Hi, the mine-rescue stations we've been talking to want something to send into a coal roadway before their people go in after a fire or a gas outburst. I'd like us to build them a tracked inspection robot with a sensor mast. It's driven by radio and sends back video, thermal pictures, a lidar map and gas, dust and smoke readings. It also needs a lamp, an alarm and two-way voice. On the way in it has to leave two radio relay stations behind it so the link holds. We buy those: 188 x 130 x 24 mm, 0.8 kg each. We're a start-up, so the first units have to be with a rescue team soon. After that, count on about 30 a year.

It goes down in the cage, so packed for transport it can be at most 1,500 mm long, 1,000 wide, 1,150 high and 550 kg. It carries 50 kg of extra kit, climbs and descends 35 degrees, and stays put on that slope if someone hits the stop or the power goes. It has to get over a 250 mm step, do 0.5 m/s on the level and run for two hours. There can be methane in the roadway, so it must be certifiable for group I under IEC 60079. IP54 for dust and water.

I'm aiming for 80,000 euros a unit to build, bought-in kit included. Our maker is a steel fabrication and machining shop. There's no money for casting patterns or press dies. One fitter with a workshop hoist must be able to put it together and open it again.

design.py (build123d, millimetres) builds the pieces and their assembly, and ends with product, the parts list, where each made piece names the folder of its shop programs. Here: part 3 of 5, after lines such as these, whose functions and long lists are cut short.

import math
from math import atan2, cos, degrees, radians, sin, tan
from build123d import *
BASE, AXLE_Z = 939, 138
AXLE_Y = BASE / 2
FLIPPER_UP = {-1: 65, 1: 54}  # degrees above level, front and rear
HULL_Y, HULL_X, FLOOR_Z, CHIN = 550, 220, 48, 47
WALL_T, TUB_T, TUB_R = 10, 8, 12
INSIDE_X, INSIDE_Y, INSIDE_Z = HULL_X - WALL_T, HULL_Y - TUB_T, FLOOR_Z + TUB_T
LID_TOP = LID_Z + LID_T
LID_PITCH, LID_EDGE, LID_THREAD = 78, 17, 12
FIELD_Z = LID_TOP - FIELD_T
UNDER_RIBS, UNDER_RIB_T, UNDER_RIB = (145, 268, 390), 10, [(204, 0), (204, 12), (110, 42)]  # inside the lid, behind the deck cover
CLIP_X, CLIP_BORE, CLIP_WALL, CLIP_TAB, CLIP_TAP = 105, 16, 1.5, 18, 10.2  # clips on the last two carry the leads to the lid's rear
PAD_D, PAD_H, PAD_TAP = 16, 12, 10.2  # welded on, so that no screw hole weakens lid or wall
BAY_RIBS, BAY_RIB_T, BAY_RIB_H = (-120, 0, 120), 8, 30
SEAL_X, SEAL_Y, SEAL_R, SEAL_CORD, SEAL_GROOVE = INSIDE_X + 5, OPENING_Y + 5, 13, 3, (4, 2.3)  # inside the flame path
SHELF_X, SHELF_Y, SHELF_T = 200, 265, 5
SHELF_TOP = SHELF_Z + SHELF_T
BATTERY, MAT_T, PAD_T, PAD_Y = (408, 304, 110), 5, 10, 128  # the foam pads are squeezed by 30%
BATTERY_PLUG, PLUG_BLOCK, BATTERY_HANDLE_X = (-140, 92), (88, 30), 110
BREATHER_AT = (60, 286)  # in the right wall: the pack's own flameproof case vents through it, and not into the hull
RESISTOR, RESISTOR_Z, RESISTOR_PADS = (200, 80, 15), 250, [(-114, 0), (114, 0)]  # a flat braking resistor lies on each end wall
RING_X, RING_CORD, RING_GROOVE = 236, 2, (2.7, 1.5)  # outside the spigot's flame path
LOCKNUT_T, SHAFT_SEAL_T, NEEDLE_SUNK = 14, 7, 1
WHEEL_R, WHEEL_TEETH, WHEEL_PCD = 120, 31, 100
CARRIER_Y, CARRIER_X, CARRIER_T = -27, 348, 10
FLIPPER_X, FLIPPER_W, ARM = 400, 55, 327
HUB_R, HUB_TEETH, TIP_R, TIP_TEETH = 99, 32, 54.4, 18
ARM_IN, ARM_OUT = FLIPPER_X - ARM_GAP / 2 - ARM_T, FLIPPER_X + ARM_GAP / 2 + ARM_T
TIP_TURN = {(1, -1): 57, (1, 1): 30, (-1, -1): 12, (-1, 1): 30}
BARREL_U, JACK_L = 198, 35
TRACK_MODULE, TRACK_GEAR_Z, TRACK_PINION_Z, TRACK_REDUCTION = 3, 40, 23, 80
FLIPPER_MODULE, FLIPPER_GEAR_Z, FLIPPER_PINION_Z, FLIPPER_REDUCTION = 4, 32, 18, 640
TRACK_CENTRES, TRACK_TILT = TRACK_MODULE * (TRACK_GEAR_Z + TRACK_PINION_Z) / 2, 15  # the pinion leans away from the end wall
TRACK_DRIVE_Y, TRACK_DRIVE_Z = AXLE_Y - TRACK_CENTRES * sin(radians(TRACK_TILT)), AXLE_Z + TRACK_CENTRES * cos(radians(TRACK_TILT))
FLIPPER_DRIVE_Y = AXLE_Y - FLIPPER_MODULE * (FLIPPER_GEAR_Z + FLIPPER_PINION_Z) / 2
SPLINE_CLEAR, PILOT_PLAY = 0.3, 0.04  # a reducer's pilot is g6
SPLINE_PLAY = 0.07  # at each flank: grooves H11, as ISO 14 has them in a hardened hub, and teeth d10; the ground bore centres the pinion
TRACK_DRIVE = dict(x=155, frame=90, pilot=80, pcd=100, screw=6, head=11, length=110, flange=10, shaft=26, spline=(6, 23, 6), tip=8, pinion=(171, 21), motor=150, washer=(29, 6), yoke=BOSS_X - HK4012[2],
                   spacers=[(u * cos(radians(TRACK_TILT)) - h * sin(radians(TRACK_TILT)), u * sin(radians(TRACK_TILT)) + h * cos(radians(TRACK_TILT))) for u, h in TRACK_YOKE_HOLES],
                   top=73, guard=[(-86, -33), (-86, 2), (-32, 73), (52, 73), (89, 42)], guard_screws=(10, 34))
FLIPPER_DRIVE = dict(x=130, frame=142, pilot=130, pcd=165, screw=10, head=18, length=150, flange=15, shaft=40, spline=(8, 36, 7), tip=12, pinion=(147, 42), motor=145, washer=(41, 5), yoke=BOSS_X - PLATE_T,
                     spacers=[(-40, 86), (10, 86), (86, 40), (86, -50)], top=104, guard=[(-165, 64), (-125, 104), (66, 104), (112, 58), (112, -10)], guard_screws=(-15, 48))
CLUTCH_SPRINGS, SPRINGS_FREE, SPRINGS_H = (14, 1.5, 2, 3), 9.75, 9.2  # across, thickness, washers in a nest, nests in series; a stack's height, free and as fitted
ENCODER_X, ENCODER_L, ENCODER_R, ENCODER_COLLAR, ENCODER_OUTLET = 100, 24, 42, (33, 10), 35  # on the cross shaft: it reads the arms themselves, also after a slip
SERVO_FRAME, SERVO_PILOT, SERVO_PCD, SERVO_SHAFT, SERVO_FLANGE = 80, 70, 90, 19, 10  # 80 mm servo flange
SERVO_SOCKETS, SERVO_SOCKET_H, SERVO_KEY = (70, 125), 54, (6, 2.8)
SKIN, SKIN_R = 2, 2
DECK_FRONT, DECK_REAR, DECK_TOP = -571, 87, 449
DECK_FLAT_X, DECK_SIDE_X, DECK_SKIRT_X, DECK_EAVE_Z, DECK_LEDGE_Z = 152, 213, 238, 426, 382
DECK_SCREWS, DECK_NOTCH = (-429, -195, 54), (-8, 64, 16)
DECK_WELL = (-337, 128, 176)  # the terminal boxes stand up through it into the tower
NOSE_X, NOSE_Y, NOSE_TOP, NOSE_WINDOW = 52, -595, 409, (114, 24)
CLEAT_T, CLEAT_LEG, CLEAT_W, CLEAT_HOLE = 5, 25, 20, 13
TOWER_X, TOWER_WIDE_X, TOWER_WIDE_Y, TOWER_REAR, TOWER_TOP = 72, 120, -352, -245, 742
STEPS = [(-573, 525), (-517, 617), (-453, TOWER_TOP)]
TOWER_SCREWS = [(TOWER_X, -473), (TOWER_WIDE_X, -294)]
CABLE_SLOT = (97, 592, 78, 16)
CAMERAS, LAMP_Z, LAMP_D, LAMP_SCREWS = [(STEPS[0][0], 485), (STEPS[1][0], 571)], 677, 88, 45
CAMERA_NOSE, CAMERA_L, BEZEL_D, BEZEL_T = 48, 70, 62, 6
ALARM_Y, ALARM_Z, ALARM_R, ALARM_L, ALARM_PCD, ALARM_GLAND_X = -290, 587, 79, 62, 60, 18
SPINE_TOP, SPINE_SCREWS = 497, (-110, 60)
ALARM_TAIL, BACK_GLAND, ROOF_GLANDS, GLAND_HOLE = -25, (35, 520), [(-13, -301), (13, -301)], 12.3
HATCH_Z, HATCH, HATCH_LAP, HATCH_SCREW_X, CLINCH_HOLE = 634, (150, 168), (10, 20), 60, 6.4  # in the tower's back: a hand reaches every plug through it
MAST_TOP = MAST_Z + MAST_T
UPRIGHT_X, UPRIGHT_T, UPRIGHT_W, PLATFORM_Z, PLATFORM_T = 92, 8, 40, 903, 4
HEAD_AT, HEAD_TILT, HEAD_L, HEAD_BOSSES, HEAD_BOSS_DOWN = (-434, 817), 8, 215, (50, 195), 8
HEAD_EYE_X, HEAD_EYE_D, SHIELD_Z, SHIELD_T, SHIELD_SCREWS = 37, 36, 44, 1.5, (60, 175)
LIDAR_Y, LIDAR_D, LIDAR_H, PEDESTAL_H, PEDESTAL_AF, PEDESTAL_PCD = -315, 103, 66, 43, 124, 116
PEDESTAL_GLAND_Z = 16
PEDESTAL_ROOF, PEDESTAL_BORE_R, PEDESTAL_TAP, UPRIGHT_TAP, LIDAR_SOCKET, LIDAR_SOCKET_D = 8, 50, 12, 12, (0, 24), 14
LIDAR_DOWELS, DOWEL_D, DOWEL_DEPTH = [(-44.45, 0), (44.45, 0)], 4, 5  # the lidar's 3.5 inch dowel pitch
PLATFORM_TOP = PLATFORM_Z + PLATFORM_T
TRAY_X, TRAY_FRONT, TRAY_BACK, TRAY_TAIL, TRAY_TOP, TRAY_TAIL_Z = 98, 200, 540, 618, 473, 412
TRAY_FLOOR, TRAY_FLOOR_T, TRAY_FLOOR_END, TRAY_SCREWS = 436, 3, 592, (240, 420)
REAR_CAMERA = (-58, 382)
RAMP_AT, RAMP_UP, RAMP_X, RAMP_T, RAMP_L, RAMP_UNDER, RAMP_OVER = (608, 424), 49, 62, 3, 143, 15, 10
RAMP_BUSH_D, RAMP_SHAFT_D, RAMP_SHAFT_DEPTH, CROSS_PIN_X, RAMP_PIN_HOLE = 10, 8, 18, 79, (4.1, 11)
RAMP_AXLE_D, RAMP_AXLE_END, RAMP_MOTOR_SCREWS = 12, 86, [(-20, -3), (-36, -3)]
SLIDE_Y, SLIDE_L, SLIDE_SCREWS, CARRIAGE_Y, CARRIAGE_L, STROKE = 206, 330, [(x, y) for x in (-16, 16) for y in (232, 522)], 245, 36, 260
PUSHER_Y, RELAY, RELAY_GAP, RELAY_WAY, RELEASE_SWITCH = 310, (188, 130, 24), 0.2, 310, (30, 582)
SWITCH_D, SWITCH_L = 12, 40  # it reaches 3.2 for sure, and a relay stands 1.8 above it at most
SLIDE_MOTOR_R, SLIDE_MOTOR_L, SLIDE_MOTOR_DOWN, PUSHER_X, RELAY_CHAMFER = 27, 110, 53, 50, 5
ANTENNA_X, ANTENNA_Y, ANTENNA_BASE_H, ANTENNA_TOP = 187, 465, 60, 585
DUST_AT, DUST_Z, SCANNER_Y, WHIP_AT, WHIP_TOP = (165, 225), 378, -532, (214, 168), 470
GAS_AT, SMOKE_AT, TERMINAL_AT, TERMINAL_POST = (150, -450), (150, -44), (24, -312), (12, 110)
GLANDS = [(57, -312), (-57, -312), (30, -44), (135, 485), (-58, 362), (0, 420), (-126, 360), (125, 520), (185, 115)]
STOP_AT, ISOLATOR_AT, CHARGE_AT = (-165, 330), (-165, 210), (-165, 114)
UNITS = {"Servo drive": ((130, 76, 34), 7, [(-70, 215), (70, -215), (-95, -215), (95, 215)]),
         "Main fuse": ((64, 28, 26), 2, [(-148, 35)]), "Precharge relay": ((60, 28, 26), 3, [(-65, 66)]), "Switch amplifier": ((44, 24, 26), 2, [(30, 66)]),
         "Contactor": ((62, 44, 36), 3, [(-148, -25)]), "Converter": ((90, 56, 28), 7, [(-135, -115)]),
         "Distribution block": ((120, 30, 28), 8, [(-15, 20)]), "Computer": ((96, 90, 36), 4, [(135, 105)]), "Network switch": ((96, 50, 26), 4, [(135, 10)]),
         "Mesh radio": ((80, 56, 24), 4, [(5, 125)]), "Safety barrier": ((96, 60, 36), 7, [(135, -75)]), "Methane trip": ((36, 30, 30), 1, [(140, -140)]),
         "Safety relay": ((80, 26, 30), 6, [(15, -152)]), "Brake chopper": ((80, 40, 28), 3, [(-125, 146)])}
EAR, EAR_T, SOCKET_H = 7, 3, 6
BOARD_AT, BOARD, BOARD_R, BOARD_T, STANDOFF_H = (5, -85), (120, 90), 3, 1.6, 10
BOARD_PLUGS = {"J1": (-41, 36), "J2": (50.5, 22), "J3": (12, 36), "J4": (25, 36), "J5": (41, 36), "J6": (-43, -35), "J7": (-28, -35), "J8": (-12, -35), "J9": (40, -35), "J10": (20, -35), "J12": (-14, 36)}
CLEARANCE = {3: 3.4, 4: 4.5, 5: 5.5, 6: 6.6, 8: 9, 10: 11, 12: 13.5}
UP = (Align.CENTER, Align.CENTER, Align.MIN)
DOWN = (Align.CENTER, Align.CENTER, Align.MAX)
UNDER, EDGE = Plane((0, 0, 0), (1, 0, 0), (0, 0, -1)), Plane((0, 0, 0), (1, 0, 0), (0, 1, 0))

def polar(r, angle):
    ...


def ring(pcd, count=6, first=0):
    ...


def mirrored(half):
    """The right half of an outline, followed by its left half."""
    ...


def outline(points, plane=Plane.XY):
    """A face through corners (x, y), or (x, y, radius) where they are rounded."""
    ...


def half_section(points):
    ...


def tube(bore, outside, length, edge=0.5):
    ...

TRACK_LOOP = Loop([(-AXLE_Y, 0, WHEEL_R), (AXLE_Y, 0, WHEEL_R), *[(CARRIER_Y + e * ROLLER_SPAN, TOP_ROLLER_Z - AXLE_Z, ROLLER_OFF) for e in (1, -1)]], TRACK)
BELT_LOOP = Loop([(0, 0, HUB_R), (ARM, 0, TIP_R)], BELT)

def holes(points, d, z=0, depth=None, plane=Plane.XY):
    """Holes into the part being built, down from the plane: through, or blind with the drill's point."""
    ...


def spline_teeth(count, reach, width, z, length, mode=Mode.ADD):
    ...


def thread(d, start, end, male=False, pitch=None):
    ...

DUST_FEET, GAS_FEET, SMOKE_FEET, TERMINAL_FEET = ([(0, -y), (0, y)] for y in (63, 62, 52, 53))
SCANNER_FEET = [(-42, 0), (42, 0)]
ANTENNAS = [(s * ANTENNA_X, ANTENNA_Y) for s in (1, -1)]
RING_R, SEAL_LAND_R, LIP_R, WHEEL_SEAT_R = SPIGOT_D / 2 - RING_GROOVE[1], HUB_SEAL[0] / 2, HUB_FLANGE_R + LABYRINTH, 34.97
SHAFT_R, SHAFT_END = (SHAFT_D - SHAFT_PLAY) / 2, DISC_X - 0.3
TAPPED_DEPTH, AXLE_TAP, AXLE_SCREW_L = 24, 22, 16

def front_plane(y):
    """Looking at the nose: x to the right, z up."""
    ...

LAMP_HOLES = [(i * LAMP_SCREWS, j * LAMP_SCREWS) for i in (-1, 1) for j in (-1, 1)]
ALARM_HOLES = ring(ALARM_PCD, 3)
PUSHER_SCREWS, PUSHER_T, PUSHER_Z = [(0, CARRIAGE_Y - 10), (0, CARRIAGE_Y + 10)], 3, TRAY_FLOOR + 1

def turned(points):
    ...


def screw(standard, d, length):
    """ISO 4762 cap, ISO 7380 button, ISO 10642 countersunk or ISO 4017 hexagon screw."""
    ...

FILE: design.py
def nut(d, across, height):
    with BuildPart() as part:
        with BuildSketch():
            RegularPolygon(across / 2, 6, major_radius=False)
            Circle(d / 2, mode=Mode.SUBTRACT)
        extrude(amount=height)
    return part.part


def make_axle_screw():
    """A flanged button head to ISO 7380-2: its flange covers a bearing's inner ring, or the carrier's slot."""
    with BuildPart() as part:
        add(screw("ISO7380", 10, AXLE_SCREW_L))
        revolve(half_section([(5, 0), (11, 0), (11, 2, 0.5), (5, 2)]), Axis.Z)
    return part.part


def insert_nut(d, across, height, overall):
    with BuildPart() as part:
        add(nut(d, across, height))
        revolve(half_section([(d / 2, height), (0.47 * across, height), (0.4 * across, overall), (d / 2, overall)]), Axis.Z)
    return part.part


def make_cartridge_seal():
    with BuildPart() as seal:
        Torus(RING_R + RING_CORD / 2, RING_CORD / 2)
    return seal.part

def make_slot_grommet():
    length, width = CABLE_SLOT[2:]
    with BuildPart() as grommet:
        for z, thick, out in ((0, 1.5, 2), (-SKIN, SKIN, 0), (-SKIN - 1, 1, 0.7)):
            with BuildSketch(Plane.XY.offset(z)):
                SlotOverall(length + 2 * out, width + 2 * out, rotation=90)
                SlotOverall(length - 3, width - 3, rotation=90, mode=Mode.SUBTRACT)
            extrude(amount=thick)
    return grommet.part


def make_lid_seal():
    with BuildPart() as seal:
        with BuildSketch(mode=Mode.PRIVATE) as line:
            RectangleRounded(2 * SEAL_X, 2 * SEAL_Y, SEAL_R)
        way = line.sketch.wire()
        with BuildSketch(Plane(way @ 0, z_dir=way % 0)) as cord:
            Circle(SEAL_CORD / 2)
        sweep(cord.sketch, way)
    return seal.part


def plain_ring(bore, outside, length):
    return turned([p[:2] for p in tube(bore, outside, length)])


def inner_ring(size):
    bore, outside, width = size
    land = (bore + 0.32 * (outside - bore)) / 2
    return turned([(bore / 2, 0, 0.5), (land, 0), (land, width), (bore / 2, width, 0.5)])


def outer_ring(size):
    """With its balls and shields."""
    bore, outside, width = size
    inner, land = (bore + 0.32 * (outside - bore)) / 2 + 0.2, (outside - 0.3 * (outside - bore)) / 2
    return turned([(inner, 0.4), (land, 0.4), (land, 0), (outside / 2, 0, 0.5), (outside / 2, width, 0.5), (land, width), (land, width - 0.4), (inner, width - 0.4)])


def lip_seal(bore, outside, width):
    r, R = bore / 2, outside / 2
    return turned([(r, 1.5), (r + 1.2, 1.5), (r + 2, width - 1.5), (R - 1.5, width - 1.5), (R - 1.5, 0), (R, 0), (R, width), (r + 1, width), (r, 3)])


def parallel_key(size, length, rounded=True):
    with BuildPart() as key:
        with BuildSketch(Plane((0, 0, 0), (0, 0, 1), (1, 0, 0))):
            (SlotOverall if rounded else Rectangle)(length, size[0])
        extrude(amount=size[1])
    return key.part


def make_locknut():
    with BuildPart() as locknut:
        revolve(half_section([(35, 0), (46, 0), (46, 8), (41.5, LOCKNUT_T), (35, LOCKNUT_T)]), Axis.Z)
        with PolarLocations(46, 4, 45):
            Box(7, 8, 2 * LOCKNUT_T, mode=Mode.SUBTRACT)
    return locknut.part


def make_barrel_nut():
    with BuildPart() as barrel:
        Cylinder(5, ARM_OUT - ARM_IN)
        holes([(0, 0)], 6, plane=Plane.YZ)
    return barrel.part


def make_standoff():
    with BuildPart() as standoff:
        add(nut(3, 5.5, STANDOFF_H))
        Cylinder(1.5, 3, align=UP)
        Cylinder(1.5, SHELF_T, align=DOWN)
    return standoff.part


def make_gland():
    with BuildPart() as gland:
        revolve(half_section([(3.6, -12), (10, -12), (10, 0), (10, 16), (12, 16), (12, 26), (8, 30), (3.6, 30)]), Axis.Z)
        add(nut(10, 24, 6))
        with Locations((0, 0, 10)):
            add(nut(10, 24, 10))
    return gland.part


def make_tower_gland():
    with BuildPart() as gland:
        revolve(half_section([(3.3, -8), (6, -8), (6, 5.5), (8.4, 5.5), (8.4, 16.5), (6, 22), (3.3, 22)]), Axis.Z)
        add(nut(8, 15, 3.5))
    return gland.part


def make_proximity_switch():
    return turned([(0, -SWITCH_L), (4, -SWITCH_L), (4, 6 - SWITCH_L), (SWITCH_D / 2, 6 - SWITCH_L), (SWITCH_D / 2, 0), (0, 0)])


def dowel(d, length):
    return turned([(0, 0), (d / 2, 0, 0.1 * d), (d / 2, length, 0.1 * d), (0, length)])


def make_clinch_nut():
    return turned([(2.5, -0.9), (CLINCH_HOLE / 2, -0.9), (CLINCH_HOLE / 2, 0), (4.35, 0), (4.35, 2), (2.5, 2)])


def make_clutch_springs():
    across, washer, nested, count = CLUTCH_SPRINGS
    thick, height = nested * washer, SPRINGS_H / count
    with BuildPart() as stack:
        for k in range(count):
            inner, outer = (k * height + (height - thick) * (j == k % 2) for j in (0, 1))
            revolve(half_section([(3.2, inner), (3.7, inner), (across / 2 - 0.5, outer), (across / 2, outer), (across / 2, outer + thick), (across / 2 - 0.5, outer + thick), (3.7, inner + thick), (3.2, inner + thick)]), Axis.Z)
    return stack.part


def make_cable_clip():
    """It hangs under z = 0, with its tab toward -x."""
    with BuildPart() as clip:
        with BuildSketch(Plane.XZ):
            with Locations((0, -CLIP_BORE / 2 - CLIP_WALL)):
                Circle(CLIP_BORE / 2 + CLIP_WALL)
                Circle(CLIP_BORE / 2, mode=Mode.SUBTRACT)
            Rectangle(CLIP_TAB + 6, CLIP_WALL - 0.1, align=(Align.MAX, Align.MAX))
        extrude(amount=6, both=True)
        holes([(-CLIP_TAB, 0)], CLEARANCE[4])
    return clip.part


def make_breather():
    with BuildPart() as breather:
        revolve(half_section([(5, -WALL_T), (10, -WALL_T), (10, 0), (12, 0), (12, 24, 2), (0, 24), (0, 0), (5, 0)]), Axis.Z)
        add(nut(20, 27, 8))
        with Locations(*(Rot(0, 0, k * 45) * Pos(12, 0, 15) for k in range(8))):
            Box(4, 4, 8, mode=Mode.SUBTRACT)
    return breather.part


# Bought drives: z = 0 is the mounting face, the shaft points up

def servo(length):
    with BuildPart() as case:
        with BuildSketch():
            RectangleRounded(SERVO_FRAME, SERVO_FRAME, 6)
        extrude(amount=-length)
        with Locations(*((*polar(SERVO_PCD / 2 + 4, a), -SERVO_FLANGE) for a in (45, 135, 225, 315))):
            Cylinder(11, length, align=DOWN, mode=Mode.SUBTRACT)
        with Locations((0, 0, -length + 30), (0, 0, -length + 62)):  # seams of encoder cap and brake
            add(plain_ring(SERVO_FRAME - 2, 2 * SERVO_FRAME, 1), mode=Mode.SUBTRACT)
        Cylinder(SERVO_PILOT / 2, 3, align=UP)
        with Locations(*((SERVO_FRAME / 2 - 1, 0, -z) for z in SERVO_SOCKETS)):
            Box(SERVO_SOCKET_H - SERVO_FRAME / 2 + 1, 24, 22, align=(Align.MIN, Align.CENTER, Align.CENTER))
        holes(ring(SERVO_PCD, 4, 45), CLEARANCE[6])
        with Locations((0, 0, 3)):
            Cylinder(SERVO_SHAFT / 2 + 0.05, 13, align=DOWN, mode=Mode.SUBTRACT)
        with Locations((0, 0, -10)):
            Cylinder(22.05, 80, align=DOWN, mode=Mode.SUBTRACT)
    return case.part


def servo_rotor():
    with BuildPart() as rotor:
        revolve(half_section([(0, -89.9), (22, -89.9), (22, -10.1), (SERVO_SHAFT / 2, -10.1), (SERVO_SHAFT / 2, 35, 1), (0, 35)]), Axis.Z)
        with Locations((SERVO_SHAFT / 2 - 3, 0, 20)):
            add(parallel_key((SERVO_KEY[0], SERVO_KEY[1] + 2.7), 25))
    return rotor.part


def reducer(drive):
    frame, length, shaft, pilot = drive["frame"], drive["length"], drive["shaft"], drive["pilot"] - PILOT_PLAY
    with BuildPart() as case:
        with BuildSketch():
            RectangleRounded(frame, frame, 10)
        extrude(amount=-drive["flange"])
        Cylinder(frame / 2 - 2, length - 20, align=DOWN)
        revolve(half_section([(0, 0), (pilot / 2, 0), (pilot / 2, 4, 0.8), (0, 4)]), Axis.Z)
        with BuildSketch(Plane.XY.offset(-length)):
            RectangleRounded(SERVO_FRAME, SERVO_FRAME, 6)
        extrude(amount=20)
        with Locations(*((x, y, 0) for x, y in ring(drive["pcd"], 4, 45))):
            Hole(drive["screw"] / 2, drive["flange"])
        holes(ring(SERVO_PCD, 4, 45), 6, length, 14, UNDER)
        revolve(half_section([(0, 4), (shaft / 2 + 3.05, 4), (shaft / 2 + 3.05, -8), (30.05, -8), (30.05, 14 - length), (17.05, 14 - length), (17.05, 4 - length), (SERVO_PILOT / 2, 4 - length), (SERVO_PILOT / 2, -length), (0, -length)]), Axis.Z, mode=Mode.SUBTRACT)
    return case.part


def reducer_input(drive):
    """z = 0 is the motor's face."""
    top, (width, depth) = drive["length"] - 50.1, SERVO_KEY
    with BuildPart() as sun:
        revolve(half_section([(SERVO_SHAFT / 2, 5, 0.5), (17, 5), (17, 14.1), (30, 14.1), (30, top), (0, top), (0, 36), (SERVO_SHAFT / 2, 36)]), Axis.Z)
        Box(SERVO_SHAFT / 2 + depth, width, 36, align=(Align.MIN, Align.CENTER, Align.MIN), mode=Mode.SUBTRACT)
    return sun.part


def reducer_end(drive):
    return sum(drive["pinion"]) - drive["x"] - 0.5


def reducer_output(drive):
    r, seat, (count, core, width) = drive["shaft"] / 2, drive["pinion"][0] - drive["x"], drive["spline"]
    with BuildPart() as output:
        revolve(half_section([(0, -50), (30, -50), (30, -8.1), (r + 3, -8.1), (r + 3, seat), (core / 2 - 0.01, seat), (core / 2 - 0.01, reducer_end(drive), 1), (0, reducer_end(drive))]), Axis.Z)
        spline_teeth(count, math.sqrt(r**2 - width**2 / 4), width - SPLINE_PLAY, seat, drive["pinion"][1] - 1.5)
        holes([(0, 0)], drive["tip"], reducer_end(drive), 24)
    return output.part


TETHER_R, TETHER_T = INSIDE_Y - AXLE_Y - CLEAT_HOLE, 1


def make_arm_encoder():
    """Its tether points along +x, to a cleat on the end wall."""
    with BuildPart() as case:
        revolve(half_section(tube(60, 2 * ENCODER_R, ENCODER_L, 1)), Axis.Z)
        with BuildSketch():
            with Locations(((ENCODER_R + TETHER_R) / 2 - 2, 0)):
                SlotCenterToCenter(TETHER_R - ENCODER_R + 4, 9.6)
        extrude(amount=TETHER_T)
        holes([(TETHER_R, 0)], CLEARANCE[5])
        with Locations(Pos(ENCODER_OUTLET, 0, ENCODER_L / 2 + 2) * Rot(-90, 0, 0)):
            Cylinder(5, ENCODER_OUTLET, align=UP)
    return case.part


COLLAR_SCREW, COLLAR_SLIT = Pos(-28, 6, ENCODER_L + 5.25) * Rot(-90, 0, 0), 1.5


def make_encoder_rotor():
    """A screw draws its slit collar shut on the shaft."""
    r, width = ENCODER_COLLAR
    with BuildPart() as rotor:
        revolve(half_section([(SHAFT_R, 0, 0.5), (29.95, 0), (29.95, ENCODER_L + 0.5), (r, ENCODER_L + 0.5), (r, ENCODER_L + width), (SHAFT_R, ENCODER_L + width, 0.5)]), Axis.Z)
        with Locations((0, 0, ENCODER_L - 6)):
            Box(r, COLLAR_SLIT, width + 6, align=(Align.MAX, Align.CENTER, Align.MIN), mode=Mode.SUBTRACT)
        with Locations(COLLAR_SCREW):
            Cylinder(3.75, r, align=UP, mode=Mode.SUBTRACT)
            Cylinder(CLEARANCE[4] / 2, COLLAR_SCREW.position.Y, align=DOWN, mode=Mode.SUBTRACT)
            Cylinder(2, r, align=DOWN, mode=Mode.SUBTRACT)
    return rotor.part


def flameproof_motor(r, length):
    """A motor's case with its spigoted cover and cable gland."""
    return turned([(0, 0), (r - 3, 0), (r - 3, length - 34), (r, length - 34), (r, length - 18, 2), (10, length - 18), (10, length, 2), (0, length)])


RAMP_MOTOR_R, RAMP_MOTOR_L, RAMP_MOTOR_AT = 26, 96, (-48, 8, -28)


def make_ramp_motor():
    """A worm box on the tray's wall, x along the robot; its motor points forward."""
    with BuildPart() as case:
        with BuildSketch():
            with Locations((-16, 6)):
                RectangleRounded(66, 52, 8)
        extrude(amount=-54)
        with Locations(Pos(RAMP_MOTOR_AT) * Rot(0, -90, 0)):
            add(flameproof_motor(RAMP_MOTOR_R, RAMP_MOTOR_L))
        holes(RAMP_MOTOR_SCREWS, 4, 0, 8)
        revolve(half_section([(0, 0), (RAMP_SHAFT_D / 2 + 0.05, 0), (RAMP_SHAFT_D / 2 + 0.05, -4), (8.05, -4), (8.05, -24), (0, -24)]), Axis.Z, mode=Mode.SUBTRACT)
    return case.part


def make_ramp_motor_shaft():
    reach = TRAY_X - RAMP_AXLE_END + 15
    with BuildPart() as shaft:
        revolve(half_section([(0, -23.9), (8, -23.9), (8, -4.1), (RAMP_SHAFT_D / 2, -4.1), (RAMP_SHAFT_D / 2, reach, 0.5), (0, reach)]), Axis.Z)
        holes([(0, TRAY_X - CROSS_PIN_X)], 3, plane=Plane.YZ)
    return shaft.part


def make_relay_slide():
    with BuildPart() as slide:
        with Locations((0, SLIDE_Y, 0)):
            Box(42, SLIDE_L, 28, align=(Align.CENTER, Align.MIN, Align.MAX))
            Box(2 * SLIDE_MOTOR_R, 18, SLIDE_MOTOR_DOWN + SLIDE_MOTOR_R, align=(Align.CENTER, Align.MIN, Align.MAX))
        with Locations(Pos(0, SLIDE_Y + 18, -SLIDE_MOTOR_DOWN) * Rot(-90, 0, 0)):
            add(flameproof_motor(SLIDE_MOTOR_R, SLIDE_MOTOR_L))
        extrude(outline(mirrored([(7.1, 0), (7.1, -7.9), (11.1, -7.9), (11.1, -20.1)]), front_plane(CARRIAGE_Y + STROKE + CARRIAGE_L / 2)), STROKE + CARRIAGE_L, mode=Mode.SUBTRACT)
        holes(SLIDE_SCREWS, 3, 0, 8)
    return slide.part


def make_relay_carriage():
    top = TRAY_FLOOR_T + 1
    with BuildPart() as carriage:
        extrude(outline(mirrored([(7, top), (7, -8), (11, -8), (11, -20)]), front_plane(CARRIAGE_Y)), CARRIAGE_L / 2, both=True)
        holes(PUSHER_SCREWS, 4, top, 10)
    return carriage.part


# Bought electrics and sensors

def sockets(name):
    (length, _, _), count, _ = UNITS[name]
    return [((k - (count - 1) / 2) * length / (count + 0.3), 0) for k in range(count)]


def cased_unit(size, feet, plugs=(), r=4):
    """A closed case on a foot plate, with sockets on top."""
    with BuildPart() as unit:
        with BuildSketch():
            RectangleRounded(*size[:2], r)
        extrude(amount=size[2])
        with BuildSketch():
            SlotCenterPoint((0, 0), feet[1], 2 * EAR)
        extrude(amount=EAR_T)
        holes(feet, CLEARANCE[4])
        for x, y in plugs:
            with Locations((x, y, size[2])):
                Box(11, 14, SOCKET_H, align=UP)
    return unit.part


def shelf_unit(name):
    size = UNITS[name][0]
    return cased_unit(size, [(e * (size[0] / 2 + EAR), 0) for e in (-1, 1)], sockets(name))


BATTERY_Z, FEET_Z, TERMINAL_Z = INSIDE_Z + BAY_RIB_H + MAT_T, LID_TOP + PAD_H, LID_TOP + TERMINAL_POST[1]
BATTERY_POLES, POLE_H = [(BATTERY_PLUG[0] + x, BATTERY_PLUG[1]) for x in range(-35, 36, 14)], 24  # plus, management, charge, minus, methane trip, relief port
TERMINAL_BOX, GAS_BOX, SMOKE_BOX = (44, 92, 40), (64, 110, 56), (64, 90, 40)
TERMINALS = [(x, y) for y in (-33, -11, 11) for x in (-11, 11)] + [(0, 33)]


def make_battery():
    with BuildPart() as battery:
        with BuildSketch():
            RectangleRounded(*BATTERY[:2], 18)
        extrude(amount=BATTERY[2])
        chamfer(battery.edges().group_by(Axis.Z)[0], 4)
        with Locations((*BATTERY_PLUG, BATTERY[2])):
            Box(*PLUG_BLOCK, POLE_H, align=UP)
        with BuildSketch(Plane.XY.offset(BATTERY[2] - 16)):  # the seam of its bolted lid
            Rectangle(2 * BATTERY[0], 2 * BATTERY[1])
            RectangleRounded(BATTERY[0] - 2, BATTERY[1] - 2, 17, mode=Mode.SUBTRACT)
        extrude(amount=1, mode=Mode.SUBTRACT)
        with Locations(*((x, y, BATTERY[2]) for x in range(-192, 193, 64) for y in range(-140, 141, 70) if abs(x) == 192 or abs(y) == 140)):
            Cylinder(7, 8, align=DOWN, mode=Mode.SUBTRACT)
            Cylinder(6, 8, align=DOWN)
        with Locations(*((s * BATTERY_HANDLE_X, 0, BATTERY[2]) for s in (1, -1))):  # two folding handles lie in recesses
            Box(70, 140, 14, align=DOWN, mode=Mode.SUBTRACT)
        with BuildSketch(Plane.XY.offset(BATTERY[2] - 14)):
            with Locations(*((s * (BATTERY_HANDLE_X + 8), 0) for s in (1, -1))):
                RectangleRounded(50, 130, 14)
                RectangleRounded(30, 110, 4, mode=Mode.SUBTRACT)
        extrude(amount=10)
    return battery.part


def make_brake_resistor():
    with BuildPart() as resistor:
        Box(*RESISTOR, align=UP)
        with BuildSketch(Plane.XY.offset(PAD_H)):
            SlotCenterToCenter(math.dist(*RESISTOR_PADS), PAD_D)
        extrude(amount=EAR_T)
        holes(RESISTOR_PADS, CLEARANCE[4])
    return resistor.part


def make_scanner():
    with BuildPart() as scanner:
        add(cased_unit((70, 66, 50), SCANNER_FEET, r=8))
        Cylinder(32, NOSE_TOP + NOSE_WINDOW[1] + 5 - FEET_Z, align=UP)
    return scanner.part


def make_gas_detector():
    with BuildPart() as detector:
        add(cased_unit(GAS_BOX, GAS_FEET, r=8))
        with Locations(*((0, y, GAS_BOX[2]) for y in (-34, 0, 34))):
            Cylinder(13, 18, align=UP)
    return detector.part


def make_dust_sensor():
    with BuildPart() as sensor:
        add(cased_unit((50, 100, 6), DUST_FEET))
        with Locations(Pos(0, 0, DUST_Z - FEET_Z) * Rot(90, 0, 0)):
            add(turned([(0, -55), (14, -55), (14, -50), (30, -50, 5), (30, 20), (32, 20), (32, 30), (30, 30), (30, 52, 3), (0, 52)]))
        with Locations((0, 30, DUST_Z - FEET_Z)):
            Cylinder(3.5, 33, align=UP)
    return sensor.part


def make_smoke_sensor():
    with BuildPart() as sensor:
        add(cased_unit(SMOKE_BOX, SMOKE_FEET, r=8))
        with Locations((0, 0, SMOKE_BOX[2])):
            Cylinder(26, 24, align=UP)
        with Locations(*(Rot(0, 0, k * 30) * Pos(26, 0, SMOKE_BOX[2] + 12) for k in range(12))):
            Box(8, 5, 14, mode=Mode.SUBTRACT)
    return sensor.part


def make_camera():
    """Its shoulder, z = 0, lies behind the panel."""
    top = SKIN + BEZEL_T - 1
    return turned([(0, -CAMERA_L), (8, -CAMERA_L), (8, 10 - CAMERA_L), (30, 10 - CAMERA_L, 3), (30, 0), (CAMERA_NOSE / 2, 0), (CAMERA_NOSE / 2, top), (18, top), (18, top - 5), (0, top - 5)])


def make_camera_window():
    """With the ring of its lens."""
    return turned([(0, 0), (18, 0), (18, 3), (10, 3), (10, 2.4), (8.5, 2.4), (8.5, 3), (0, 3)])


def make_lamp():
    with BuildPart() as lamp:
        revolve(half_section([(0, -62), (8, -62), (8, -52), (42, -52, 4), (42, 0), (LAMP_D / 2, 0), (LAMP_D / 2, 25, 1.5), (41, 25), (41, 21), (0, 21)]), Axis.Z)
        with BuildSketch():
            RectangleRounded(2 * LAMP_SCREWS + 14, 2 * LAMP_SCREWS + 14, 7)
        extrude(amount=-8)
        holes(LAMP_HOLES, 4)
        with Locations(*((x, y, 21) for x, y in [(0, 0), *ring(52, 6, 30)])):
            Cone(4, 12, 10, align=DOWN, mode=Mode.SUBTRACT)
    return lamp.part


def side_unit(case, glands):
    """A round flameproof case on the tower's side, with glands at these angles."""
    revolve(half_section(case), Axis.Z)
    with Locations(*(Rot(0, 0, angle) * Pos(0, 0, ALARM_GLAND_X) * Rot(0, 90, 0) for angle in glands)):
        Cylinder(8, ALARM_R + 10, align=UP)
        with Locations((0, 0, ALARM_R - 4)):
            add(nut(8, 22, 9))
    holes(ALARM_HOLES, 6, 0, 12, UNDER)


def make_alarm():
    with BuildPart() as alarm:
        side_unit([(0, 0), (ALARM_R - 6, 0, 3), (ALARM_R - 6, 36), (ALARM_R, 36, 1), (ALARM_R, 47, 1), (ALARM_R - 2, 47), (ALARM_R - 2, 49), (ALARM_R, 49, 1), (ALARM_R, ALARM_L, 4), (39, ALARM_L), (28, ALARM_L + 24, 2), (18, ALARM_L + 24), (17, ALARM_L + 23), (0, ALARM_L + 23)], (180, ALARM_TAIL))
        with Locations(*(Rot(0, 0, k * 22.5) * Pos(35, 0, ALARM_L + 12) for k in range(16))):
            Box(16, 3, 15, mode=Mode.SUBTRACT)
    return alarm.part


def lens(r, height):
    with BuildPart() as dome:
        Cylinder(r, height, align=UP)
        fillet(dome.edges().sort_by(Axis.Z)[-1], 0.7 * r)
    return dome.part


def make_loudspeaker():
    with BuildPart() as speaker:
        side_unit([(0, 0), (ALARM_R - 6, 0, 3), (ALARM_R - 6, 40), (ALARM_R + 6, 48), (ALARM_R + 6, 72, 3), (ALARM_R - 4, 72), (34, 50), (24, 70), (0, 70)], (180,))
    return speaker.part


def make_thermal_camera():
    with BuildPart() as head:
        extrude(outline([(*p, 5) for p in mirrored([(78, -36), (78, 22), (54, 22), (54, 37)])], front_plane(8)), 8)
        extrude(outline([(*p, 10) for p in mirrored([(74, -33), (74, 34)])], front_plane(HEAD_L)), HEAD_L - 20)
        extrude(outline([(*p, 8) for p in mirrored([(70, -31), (70, 19)])], front_plane(20)), 12)
        with Locations(*(Pos(0, y, -HEAD_BOSS_DOWN) * Rot(0, 90, 0) for y in HEAD_BOSSES)):
            Cylinder(9, 2 * UPRIGHT_X)
        for s in (1, -1):
            holes([(s * y, -HEAD_BOSS_DOWN) for y in HEAD_BOSSES], 6, UPRIGHT_X, 14, Plane((0, 0, 0), (0, s, 0), (s, 0, 0)))
        with Locations(*((0, y, 30) for y in SHIELD_SCREWS)):
            Cylinder(7, SHIELD_Z - 30, align=UP)
        holes([(0, y) for y in SHIELD_SCREWS], 4, SHIELD_Z, 9)
        with Locations(*(front_plane(0).location * Pos(s * HEAD_EYE_X, -4) for s in (1, -1))):
            Cylinder(HEAD_EYE_D / 2, 5, align=DOWN, mode=Mode.SUBTRACT)
        with Locations(front_plane(5).location * Pos(HEAD_EYE_X, -4)):  # the visible camera's lens and its two lights
            Cylinder(HEAD_EYE_D / 2 - 2, 6, align=DOWN, mode=Mode.SUBTRACT)
        for x, z, r in ((-4, 3, 8), (9, 5, 4), (5, -9, 4)):
            with Locations(front_plane(6).location * Pos(HEAD_EYE_X + x, z - 4)):
                Cylinder(r, 5, align=DOWN)
                Cylinder(r - 1.5, 1, align=DOWN, mode=Mode.SUBTRACT)
        with Locations(*(front_plane(0).location * Pos(s * 26, 30) for s in (1, -1))):
            Box(46, 4, 6, mode=Mode.SUBTRACT)
        with Locations((0, 19, -12)):
            Box(164, 14, 30)
        with Locations(front_plane(HEAD_L).location * Pos(45, 12)):
            Cylinder(9, 12, align=DOWN)
    return head.part


def make_head_window():
    return turned([(0, -5), (HEAD_EYE_D / 2, -5), (HEAD_EYE_D / 2, -2), (0, -2)])


LIDAR_BAND = (9, 42)


def make_lidar():
    r, (foot, band) = LIDAR_D / 2, LIDAR_BAND
    with BuildPart() as lidar:
        revolve(half_section([(0, 0), (r, 0), (r, foot), (r - 4, foot), (r - 4, foot + band), (r, foot + band), (r, LIDAR_H, 4), (0, LIDAR_H)]), Axis.Z)
        holes([(0, 0)], 6, 0, 10, UNDER)
        holes(LIDAR_DOWELS, DOWEL_D + 0.05, 0, DOWEL_DEPTH + 0.5, UNDER)
    return lidar.part


def make_antenna_base():
    with BuildPart() as base:
        revolve(half_section([(0, -14), (10, -14), (10, 0), (17, 0), (17, ANTENNA_BASE_H, 2), (8, ANTENNA_BASE_H), (8, ANTENNA_BASE_H + 14), (0, ANTENNA_BASE_H + 14)]), Axis.Z)
        add(nut(20, 36, 14))
    return base.part


def make_antenna():
    top = ANTENNA_TOP - LID_TOP - ANTENNA_BASE_H
    return turned([(8, 0), (11, 0), (11, 36, 2), (7.5, 36), (7.5, top, 2), (0, top), (0, 14.5), (8, 14.5)])


def make_whip():
    return turned([(0, 0), (10, 0), (10, 10, 1), (4, 22), (4, 28), (1, 28), (1, WHIP_TOP - LID_TOP), (0, WHIP_TOP - LID_TOP)])


LID_UNIT_UNDER = 24


def lid_unit(head):
    """An M25 x 1.5 flameproof body under a hexagon."""
    revolve(half_section([(0, -LID_UNIT_UNDER), (11, -LID_UNIT_UNDER), (11, -13), (12.5, -13), (12.5, 0), *head]), Axis.Z)
    add(nut(20, 36, 8))


def make_stop_button():
    with BuildPart() as button:
        lid_unit([(12.5, 28), (22, 28), (22, 40, 6), (0, 40)])
    return button.part


def make_isolator():
    with BuildPart() as isolator:
        lid_unit([(16, 0), (16, 26, 2), (0, 26)])
        with Locations((0, 0, 26)):
            Box(12, 54, 14, align=UP)
    return isolator.part


def make_charge_socket():
    with BuildPart() as socket:
        lid_unit([(15, 0), (15, 16), (19, 16), (19, 34, 2), (0, 34)])
    return socket.part


# Places

def across(x, y, z, way=1, angle=0):
    """The piece's z runs across the robot, and its x is turned from +y toward +z."""
    return Location(Plane((x, y, z), (0, *polar(1, angle)), (way, 0, 0)))


def flank(s, x):
    """A side of the robot as seen from outside."""
    return across(s * x, 0, 0, s, 90 - 90 * s)


def axle(corner, x, angle=0, way=1):
    return across(corner[0] * x, corner[1] * AXLE_Y, AXLE_Z, corner[0] * way, angle)


def off(a, b, period):
    return abs((a - b + period / 2) % period - period / 2)


def arm_angle(corner):
    return 90 + corner[1] * (FLIPPER_UP[corner[1]] - 90)


def arm(corner, x, u=0, v=0, way=1):
    return axle(corner, x, arm_angle(corner)) * Pos(u, v) * Rot(90 - 90 * way, 0, 0)


def tip(corner, x, way=1, turned=True):
    """On the tip axle, x from the flipper's middle; the wheel's grooves take the belt's teeth."""
    y, z = polar(ARM, arm_angle(corner))
    mesh = arm_angle(corner) + BELT_LOOP.tooth_angle(1)
    angle = min((mesh + k * 360 / TIP_TEETH for k in range(3)), key=lambda a: off(a, TIP_TURN[corner], 60))
    return across(corner[0] * (FLIPPER_X + way * x), corner[1] * AXLE_Y + y, AXLE_Z + z, corner[0] * way, angle if turned else 0)


def hub_angle(corner):
    """Main wheel and flipper wheel turn as one, and both take their belt's teeth."""
    mesh = TRACK_LOOP.tooth_angle(corner[1] > 0)
    return min((mesh + k * 360 / WHEEL_TEETH for k in range(WHEEL_TEETH)), key=lambda a: off(a, arm_angle(corner) + BELT_LOOP.tooth_angle(0), 360 / HUB_TEETH))


def hub_at(corner, x, way=1):
    return axle(corner, x, hub_angle(corner), way)


def meshing(gear_angle, toward, gear_teeth, pinion_teeth):
    return toward + 180 + 180 / pinion_teeth - (gear_angle - toward) * gear_teeth / pinion_teeth


def track_drive(s, z=0):
    return flank(s, TRACK_DRIVE["x"] + z) * Pos(TRACK_DRIVE_Y, TRACK_DRIVE_Z)


def flipper_drive(s, z=0):
    return flank(s, FLIPPER_DRIVE["x"] + z) * Pos(-FLIPPER_DRIVE_Y, AXLE_Z)


def track_output(s, x):
    return across(s * x, s * TRACK_DRIVE_Y, TRACK_DRIVE_Z, s, meshing(hub_angle((s, s)), 90 + s * TRACK_TILT, TRACK_GEAR_Z, TRACK_PINION_Z))


def flipper_output(s, x):
    return across(s * x, -s * FLIPPER_DRIVE_Y, AXLE_Z, s, meshing(arm_angle((s, -s)), 90 - 90 * s, FLIPPER_GEAR_Z, FLIPPER_PINION_Z))


def track_motor(s):
    return track_drive(s, -TRACK_DRIVE["length"]) * Rot(0, 0, 180)


def flipper_motor(s):
    return flipper_drive(s, -FLIPPER_DRIVE["length"])


def encoder(s):
    """Of the flipper drive on side s; it sits at the shaft's other end."""
    return flank(-s, ENCODER_X) * Pos(AXLE_Y, AXLE_Z)


def end_wall(e):
    return Pos(0, e * INSIDE_Y, RESISTOR_Z) * Rot(0, 0, 90 - 90 * e) * Rot(90, 0, 0)


def carrier(s, x, w=0, z=0, way=1):
    return flank(s, x) * Pos(s * CARRIER_Y + w, z) * Rot(90 - 90 * way, 0, 0)


def ramp_at(x, y=0, z=0):
    return Pos(0, *RAMP_AT) * Rot(RAMP_UP, 0, 0) * Pos(x, y, z)


HEAD = Pos(0, *HEAD_AT) * Rot(HEAD_TILT, 0, 0)
SIDES = (1, -1)
DRIVEN, IDLING = [(s, s) for s in SIDES], [(s, -s) for s in SIDES]
CLEATS = [(s, x, y, z) for z, places in ((LID_TOP, [(DECK_SKIRT_X, y) for y in DECK_SCREWS] + [(TRAY_X, y) for y in TRAY_SCREWS]), (DECK_TOP, TOWER_SCREWS + [(TOWER_X, y) for y in SPINE_SCREWS])) for x, y in places for s in SIDES]
CAMERA_PLACES = [front_plane(y + SKIN).location * Pos(0, z) for y, z in CAMERAS] + [Pos(REAR_CAMERA[0], TRAY_BACK - SKIN, REAR_CAMERA[1]) * Rot(-90, 0, 0)]
LAMP_PLACE = front_plane(STEPS[2][0] + SKIN).location * Pos(0, LAMP_Z)
ALARM_PLACE, SPEAKER_PLACE = (across(s * TOWER_WIDE_X, ALARM_Y, ALARM_Z, s) for s in SIDES)
TOWER_GLANDS = [*(Pos(x, y, TOWER_TOP) for x, y in ROOF_GLANDS), Pos(BACK_GLAND[0], TOWER_REAR, BACK_GLAND[1]) * Rot(-90, 0, 0)]
PEDESTAL_GLAND = Pos(0, LIDAR_Y + PEDESTAL_AF / 2, PLATFORM_TOP + PEDESTAL_GLAND_Z) * Rot(-90, 0, 0)
BREATHER = across(-HULL_X, *BREATHER_AT, -1)
RAMP_MOTOR_PLACE = across(-TRAY_X, *RAMP_AT)
RELAYS = [PUSHER_Y + RELAY_GAP + RELAY[1] / 2 + k * (RELAY[1] + RELAY_GAP) for k in range(2)]


def make_relay():
    with BuildPart() as relay:
        Box(*RELAY, align=UP)
        fillet(relay.edges().filter_by(Axis.Z), 10)
        chamfer(relay.edges().group_by(Axis.Z)[-1], 2)
        chamfer(relay.edges().group_by(Axis.Z)[0], RELAY_CHAMFER)
    return relay.part


# Wiring

SERVICE_BOW, OVER_GUARD, BELOW_RIBS = 115, 310, 277
TRACK_LEADS = [(10, 285.5, 135), (6, 273, 140)]  # a track motor's power and encoder leads: diameter, level, and how far from the motor they start to fall
CLIP_TOP, CLIP_Y = FIELD_Z - UNDER_RIB[-1][1], UNDER_RIBS[1:]
CLIP_SLOTS = [(3.1, 3.1), (-3.1, 3.1), (3.1, -3.1), (-3.1, -3.1)]  # four leads in an eye: outward, upward


def cable(d, finish, *corners):
    """A cable on the hull through these corners, bent round each at 3.2 d."""
    points = [Vector(p) for p in corners]
    ways = [(b - a).normalized() for a, b in zip(points, points[1:])]
    through = [(points[0], ways[0])]
    for p, a, b in zip(points[1:], ways, ways[1:]):
        reach = 3.2 * d * tan(radians(a.get_angle(b)) / 2)
        through += [(p - a * reach, a), (p + b * reach, b)]
    return {"d": d, "finish": finish + " rubber", "through": [["hull", [round(v, 2) for v in p], [round(v, 3) for v in way]] for p, way in through + [(points[-1], ways[-1])]]}

def over(level, *points):
    """Up or down from the first point, along that level, and on from above or below the second."""
    return [points[0], (*tuple(points[0])[:2], level), (*tuple(points[1])[:2], level), *points[1:]]


def to_lid(level, start, end, *onward):
    """Under the lid's ribs, in a bow that lets the lid rise 200 to be unplugged."""
    a, b = Vector(*start[:2]), Vector(*end[:2])
    bow = min(((a + b) / 2 + Vector(a.Y - b.Y, b.X - a.X).normalized() * (s * SERVICE_BOW) for s in SIDES), key=lambda p: abs(p.X))
    return [start, (*start[:2], level), (bow.X, bow.Y, level), (*end[:2], level), end, *onward]


def clipped(side, slot, start, end, *onward, level=None):
    """To the lid's rear: the bow lies over the shelf, and from the first clip on the lead is drawn tight."""
    x, z = side * (CLIP_X + CLIP_SLOTS[slot][0]), CLIP_TOP - CLIP_WALL - CLIP_BORE / 2 + CLIP_SLOTS[slot][1]
    free = max(y for y in CLIP_Y if y < end[1]) + 18
    climb = [(x + side * 28, free + 22, level)] if level else []
    return [*to_lid(z, start, (x, CLIP_Y[0] - 26))[:4], (x, free, z), *climb, (*end[:2], level or z), end, *onward]


def socket(name, k, copy=0):
    (_, _, height), _, places = UNITS[name]
    return places[copy][0] + sockets(name)[k][0], places[copy][1], SHELF_TOP + height + SOCKET_H


MOTOR, SUPPLY, CAN_IN, CAN_OUT, ENABLE, MOTOR_ENCODER, ARM_ENCODER = range(7)


def drive_socket(role, copy):
    """Left and right track, front and rear flippers; each drive has its motor's socket toward the middle."""
    return socket("Servo drive", role if UNITS["Servo drive"][2][copy][0] > 0 else ARM_ENCODER - role, copy)


def plug(name):
    return BOARD_AT[0] + BOARD_PLUGS[name][0], BOARD_AT[1] + BOARD_PLUGS[name][1], SHELF_TOP + STANDOFF_H + BOARD_T


def pole(k):
    return *BATTERY_POLES[k], BATTERY_Z + BATTERY[2] + POLE_H


def terminal(s, k):
    return s * (TERMINAL_AT[0] + TERMINALS[k][0]), TERMINAL_AT[1] + TERMINALS[k][1], TERMINAL_Z + TERMINAL_BOX[2] + SOCKET_H


def under_lid(at, dx=0):
    return at[0] + dx, at[1], LID_TOP - LID_UNIT_UNDER


def point(place, x=0, y=0, z=0):
    return tuple((place * Pos(x, y, z)).position)


def power_cables():
    runs = [cable(7, "red", *over(270, pole(0), socket("Main fuse", 0))), cable(7, "red", *to_lid(275, socket("Main fuse", 1), under_lid(ISOLATOR_AT, 5))),
            cable(7, "red", *to_lid(283, socket("Contactor", 0), under_lid(ISOLATOR_AT, -5))), cable(7, "red", *over(292, socket("Contactor", 1), socket("Distribution block", 0))),
            cable(7, "black", *over(272, pole(3), socket("Distribution block", 1))), cable(6, "orange", *over(294, pole(2), (-50, 70))[:3], *over(294, (-50, 126), under_lid(CHARGE_AT))[1:]),
            cable(4, "red", *over(274, socket("Contactor", 0), socket("Converter", 0))), cable(4, "black", *over(268, socket("Distribution block", 2), socket("Converter", 1))),
            *(cable(4, "red", *over(302 + 5 * k, socket("Contactor", k), socket("Precharge relay", k))) for k in range(2)),
            *(cable(8, "orange", *over(level, socket("Distribution block", 3 + k), drive_socket(SUPPLY, copy))) for k, (copy, level) in enumerate(((2, 280), (1, 290), (0, 283), (3, 284)))),
            cable(6, "orange", *over(267, socket("Distribution block", 7), socket("Brake chopper", 0))),
            *(cable(6, "orange", *over(BELOW_RIBS, socket("Brake chopper", 1 + k), point(end_wall(e), 30, BELOW_RIBS - RESISTOR_Z, RESISTOR[2]))[:3]) for k, e in enumerate(SIDES))]
    for copy, s in enumerate(SIDES):
        for k, (d, finish, role) in enumerate(((8, "orange", MOTOR), (6, "green", MOTOR_ENCODER))):
            track_d, level, fall = TRACK_LEADS[k]
            inlet = [point(track_motor(s), SERVO_SOCKET_H + out, 0, -SERVO_SOCKETS[k]) for out in (fall, 30, 0)]
            runs.append(cable(track_d, finish, *over(level, drive_socket(role, copy), inlet[0])[:3], *inlet[1:]))
            runs.append(cable(d, finish, *over(280 - 7 * k, drive_socket(role, 2 + copy), *(point(flipper_motor(s), SERVO_SOCKET_H + out, 0, -SERVO_SOCKETS[k]) for out in (27, 0)))))
        runs.append(cable(5, "green", *over(280, drive_socket(ARM_ENCODER, 2 + copy), point(encoder(s), ENCODER_OUTLET, ENCODER_OUTLET, ENCODER_L / 2 + 2))))
    vent = point(BREATHER, z=-WALL_T)
    return runs + [cable(10, "grey", *over(vent[2], pole(5), (vent[0] + 50, *vent[1:]))[:3], vent)]


def signal_cables():
    bus = [plug("J2"), *(drive_socket(role, copy) for copy in (1, 2, 0, 3) for role in (CAN_IN, CAN_OUT)), socket("Computer", 0)]
    supply = [(socket("Converter", 2), plug("J1")), (socket("Converter", 3), socket("Computer", 1)), (socket("Converter", 4), socket("Network switch", 0)), (socket("Converter", 5), socket("Safety barrier", 0)),
              (socket("Converter", 6), socket("Safety relay", 0))]
    ethernet = [(socket("Computer", 2), socket("Network switch", 1)), (socket("Network switch", 2), socket("Mesh radio", 0)), (socket("Network switch", 3), socket("Safety barrier", 1))]
    control = [(plug("J4"), socket("Contactor", 2)), (plug("J5"), socket("Safety relay", 1)), (plug("J9"), pole(1)), (plug("J10"), socket("Computer", 3)),
               (plug("J12"), socket("Precharge relay", 2)), (plug("J8"), socket("Switch amplifier", 0))]
    enable = [(socket("Safety relay", 2 + k), drive_socket(ENABLE, copy)) for k, copy in enumerate((2, 0, 3, 1))]
    looms = [(5, "purple", zip(bus[::2], bus[1::2]), (270, 290, 284, 272, 275)), (4, "red", supply, (276, 280, 276, 276, 264)), (5, "grey", ethernet, (272, 262, 282)), (4, "white", control, (296, 298, 262, 280, 264, 266)),
             (5, "yellow", enable, (272, 270, 270, 276)), (4, "blue", [(socket("Methane trip", 0), pole(4))], (304,))]
    return [*(cable(d, finish, *over(level, *pair)) for d, finish, pairs, levels in looms for pair, level in zip(pairs, levels)), cable(4, "white", *clipped(-1, 2, plug("J3"), under_lid(STOP_AT))),
            *(cable(5, "black", *clipped(s, 0, socket("Mesh radio", 2 - k), (*ANTENNAS[k], LID_TOP - 14), level=OVER_GUARD)) for k, s in enumerate(SIDES))]


def outside_cables():
    def out(d, source, gland, *way, finish="blue"):
        ends = source, (*GLANDS[gland], way[0]), *way[1:]
        return cable(d, finish, *(clipped(*slots[gland], *ends) if gland in slots else to_lid(levels[gland], *ends)))

    barrier, levels, slots = lambda k: socket("Safety barrier", k), {0: 304, 1: 296, 2: 312, 8: 266}, {3: (1, 2), 4: (-1, 1), 5: (1, 1), 6: (-1, 3), 7: (1, 3)}
    (first, low), (second, high) = CAMERAS
    gland_y, lidar_z, turn_z, well_y = ALARM_Y - ALARM_R - 10, PLATFORM_TOP + PEDESTAL_GLAND_Z, terminal(1, 0)[2] + 18, DECK_WELL[0] - 58
    gland_x, slot_x, gap_z = TOWER_WIDE_X + ALARM_GLAND_X, CABLE_SLOT[0], MAST_TOP + 12
    (back_x, back_z), row_y, slide_z = BACK_GLAND, terminal(1, 3)[1], TRAY_FLOOR - TRAY_FLOOR_T - SLIDE_MOTOR_DOWN
    rise, tail = lambda s, k, z: [terminal(s, k), (*terminal(s, k)[:2], z)], lambda r: point(ALARM_PLACE, *polar(r, ALARM_TAIL), ALARM_GLAND_X)
    return [*(out(7, barrier(2 + k), k, 535, (*terminal(s, 6)[:2], 535), terminal(s, 6)) for k, s in enumerate(SIDES)),
            out(6, barrier(4), 2, 392, (68, SMOKE_AT[1], 392), (96, SMOKE_AT[1], 376), (SMOKE_AT[0] - SMOKE_BOX[0] / 2, SMOKE_AT[1], 376)),
            out(6, barrier(5), 3, 394, (GLANDS[3][0], 445, 394), (150, 420, 346), (175, 345, 346), (DUST_AT[0], 310, DUST_Z), (DUST_AT[0], DUST_AT[1] + 55, DUST_Z)),
            out(6, barrier(6), 4, 412, (REAR_CAMERA[0], 415, 412), (REAR_CAMERA[0], 440, REAR_CAMERA[1]), point(CAMERA_PLACES[2], z=-CAMERA_L)),
            out(6, plug("J6"), 5, 392, (0, 380, 392), (0, 355, slide_z), (0, SLIDE_Y + 18 + SLIDE_MOTOR_L, slide_z), finish="black"),
            out(6, plug("J7"), 6, RAMP_AT[1] + RAMP_MOTOR_AT[1], point(RAMP_MOTOR_PLACE, RAMP_MOTOR_AT[0] - RAMP_MOTOR_L, *RAMP_MOTOR_AT[1:]), finish="black"),
            out(6, socket("Switch amplifier", 1), 7, 400, (120, RELEASE_SWITCH[1], 398), (*RELEASE_SWITCH, 364), (*RELEASE_SWITCH, TRAY_FLOOR - 0.5 - SWITCH_L)),
            out(6, socket("Mesh radio", 3), 8, 394, (224, 105, 394), (224, 105, LID_TOP + 4), (WHIP_AT[0] + 2, WHIP_AT[1] - 10, LID_TOP + 4), finish="black"),
            *(cable(5, "blue", *rise(s, 1, turn_z), (s * 40, well_y, turn_z), (s * 40, well_y, 385), (s * 66, GAS_AT[1], 385), (s * (GAS_AT[0] - GAS_BOX[0] / 2), GAS_AT[1], 385)) for s in SIDES),
            cable(5, "blue", *rise(-1, 0, turn_z), (-13, well_y, turn_z), (-13, well_y, 380), (-13, SCANNER_Y + 33, 380)),
            cable(5, "blue", *rise(1, 0, turn_z), (13, well_y, turn_z), (0, -460, low), point(CAMERA_PLACES[0], z=-CAMERA_L)), cable(5, "blue", *rise(-1, 2, high), (0, -400, high), point(CAMERA_PLACES[1], z=-CAMERA_L)),
            cable(5, "blue", *rise(1, 2, LAMP_Z), (0, -365, LAMP_Z), point(LAMP_PLACE, z=-62)),
            cable(5, "grey", *rise(1, 3, ALARM_Z), (slot_x, row_y, ALARM_Z), (slot_x, gland_y - 20, ALARM_Z), (gland_x, gland_y - 20, ALARM_Z), (gland_x, gland_y, ALARM_Z)),
            cable(6, "blue", *rise(1, 5, back_z), (back_x, -100, back_z), (50, 22, 512), (gland_x, 12, 503), tail(ALARM_R + 130), tail(ALARM_R + 10)),
            cable(6, "blue", *rise(-1, 3, 612), (-slot_x, row_y, 612), (-slot_x, -375, 612), (-140, -420, 612), (-150, -492, 595), (-150, -492, 535), (-gland_x, -425, ALARM_Z), (-gland_x, gland_y, ALARM_Z)),
            cable(6, "blue", *rise(1, 4, gap_z), (45, -140, gap_z), point(HEAD, 45, HEAD_L + 80, 12), point(HEAD, 45, HEAD_L + 12, 12)),
            cable(6, "blue", *rise(-1, 4, gap_z), (-10, -140, gap_z), (0, -140, lidar_z), *((0, LIDAR_Y + LIDAR_SOCKET[1], z) for z in (lidar_z, PLATFORM_TOP + PEDESTAL_H)))]


# Lists

def some(name, k, count=1):
    """The k-th set of copies."""
    return [f"{name}-{k * count + n + 1}" for n in range(count)]


def one(name, k=0):
    return f"{name}-{k + 1}"


def put(copies, way, travel):
    return {"put": [copies] if isinstance(copies, str) else copies, "from": list(way), "travel": travel}


def group(name, *steps):
    return {"group": name, "steps": [{"put": [steps[0]]} if isinstance(steps[0], str) else steps[0], *steps[1:]]}


def direction(place, x=0, y=0, z=0):
    return [round(a - b, 6) for a, b in zip(point(place, x, y, z), point(place))]


def hinge(name, on, place, **more):
    return {"name": name, "type": "hinge", "on": on, "moves": name, "at": list(point(place)), "axis": [1, 0, 0], **more}


def made(finish, material, *names, **more):
    return {name: {"folder": name.lower().replace(" ", "_"), "material": material, "finish": finish, **more} for name in names}


def bought(what, finish, grams, **more):
    return {"bought": what, "finish": finish, "grams": grams, **more}


def tapped(d, points, top, depth, pitch=None):
    return [thread(d, (x, y, top), (x, y, top - depth), pitch=pitch) for x, y in points]


def fine(d, start, end, male=True, pitch=1.5):
    return [thread(d, (0, 0, start), (0, 0, end), male, pitch)]


# Every screw that has no locknut is set with threadlocker, which is not listed
SCREWS = {"Lid screw": ("ISO10642", LID_THREAD, 25), "Wheel screw": ("ISO4762", 10, 80), "Root screw": ("ISO7380", 6, 55), "Horn screw": ("ISO7380", 8, 55), "Arm screw": ("ISO7380", 6, 35),
          "Disc screw": ("ISO7380", 8, 16), "Cap screw": ("ISO7380", 6, 16), "Tip disc screw": ("ISO7380", 5, 16), "Carrier screw": ("ISO7380", 10, 25),
          "Tension screw": ("ISO4017", 6, JACK_L), "Jack screw": ("ISO4017", 8, 70), "Track mount screw": ("ISO4762", 10, 70), "Flipper mount screw": ("ISO4762", 10, 100),
          "Track reducer screw": ("ISO4762", 6, 16), "Flipper reducer screw": ("ISO4762", 10, 20), "Motor screw": ("ISO4762", 6, 20), "Track pinion screw": ("ISO10642", 8, 25),
          "Flipper pinion screw": ("ISO4762", 12, 25), "Shelf screw": ("ISO4762", 5, 10), "Unit screw": ("ISO7380", 4, 8), "Board screw": ("ISO4762", 3, 6), "Cover screw": ("ISO7380", 5, 8),
          "Lamp screw": ("ISO7380", 4, 10), "Alarm screw": ("ISO4762", 6, 12), "Mast screw": ("ISO10642", 8, 25), "Head screw": ("ISO7380", 6, 20), "Platform screw": ("ISO7380", 4, 10),
          "Pedestal screw": ("ISO4762", 5, 12), "Lidar screw": ("ISO4762", 6, 16), "Slide screw": ("ISO10642", 3, 8), "Motor mount screw": ("ISO7380", 4, 8),
          "Pusher screw": ("ISO7380", 4, 10), "Cartridge screw": ("ISO4762", 8, 20), "Clamp screw": ("ISO7380", 8, 20), "Earth screw": ("ISO7380", 4, 8),
          "Clutch screw": ("ISO4762", 6, 30), "Collar screw": ("ISO4762", 4, 16), "Guard screw": ("ISO7380", 4, 8)}
# These screws are of class 10.9, the lid's of 12.9: black inside the hull, zinc flake outside
HIGH_TENSILE = {name: finish for finish, kinds in (("blackened steel", ("Track ", "Flipper ", "Motor screw", "Clutch ")), ("zinc steel", ("Lid ", "Cartridge ", "Carrier ", "Arm ", "Root ", "Horn "))) for name in SCREWS if name.startswith(kinds)}
CORNER_NAMES = ["left front", "left rear", "right front", "right rear"]
SIDE_NAMES, END_NAMES, DRIVES = {1: "left", -1: "right"}, {-1: "front", 1: "rear"}, {"Track": TRACK_DRIVE, "Flipper": FLIPPER_DRIVE}
ABOVE, BELOW = (0, 0, 1), (0, 0, -1)
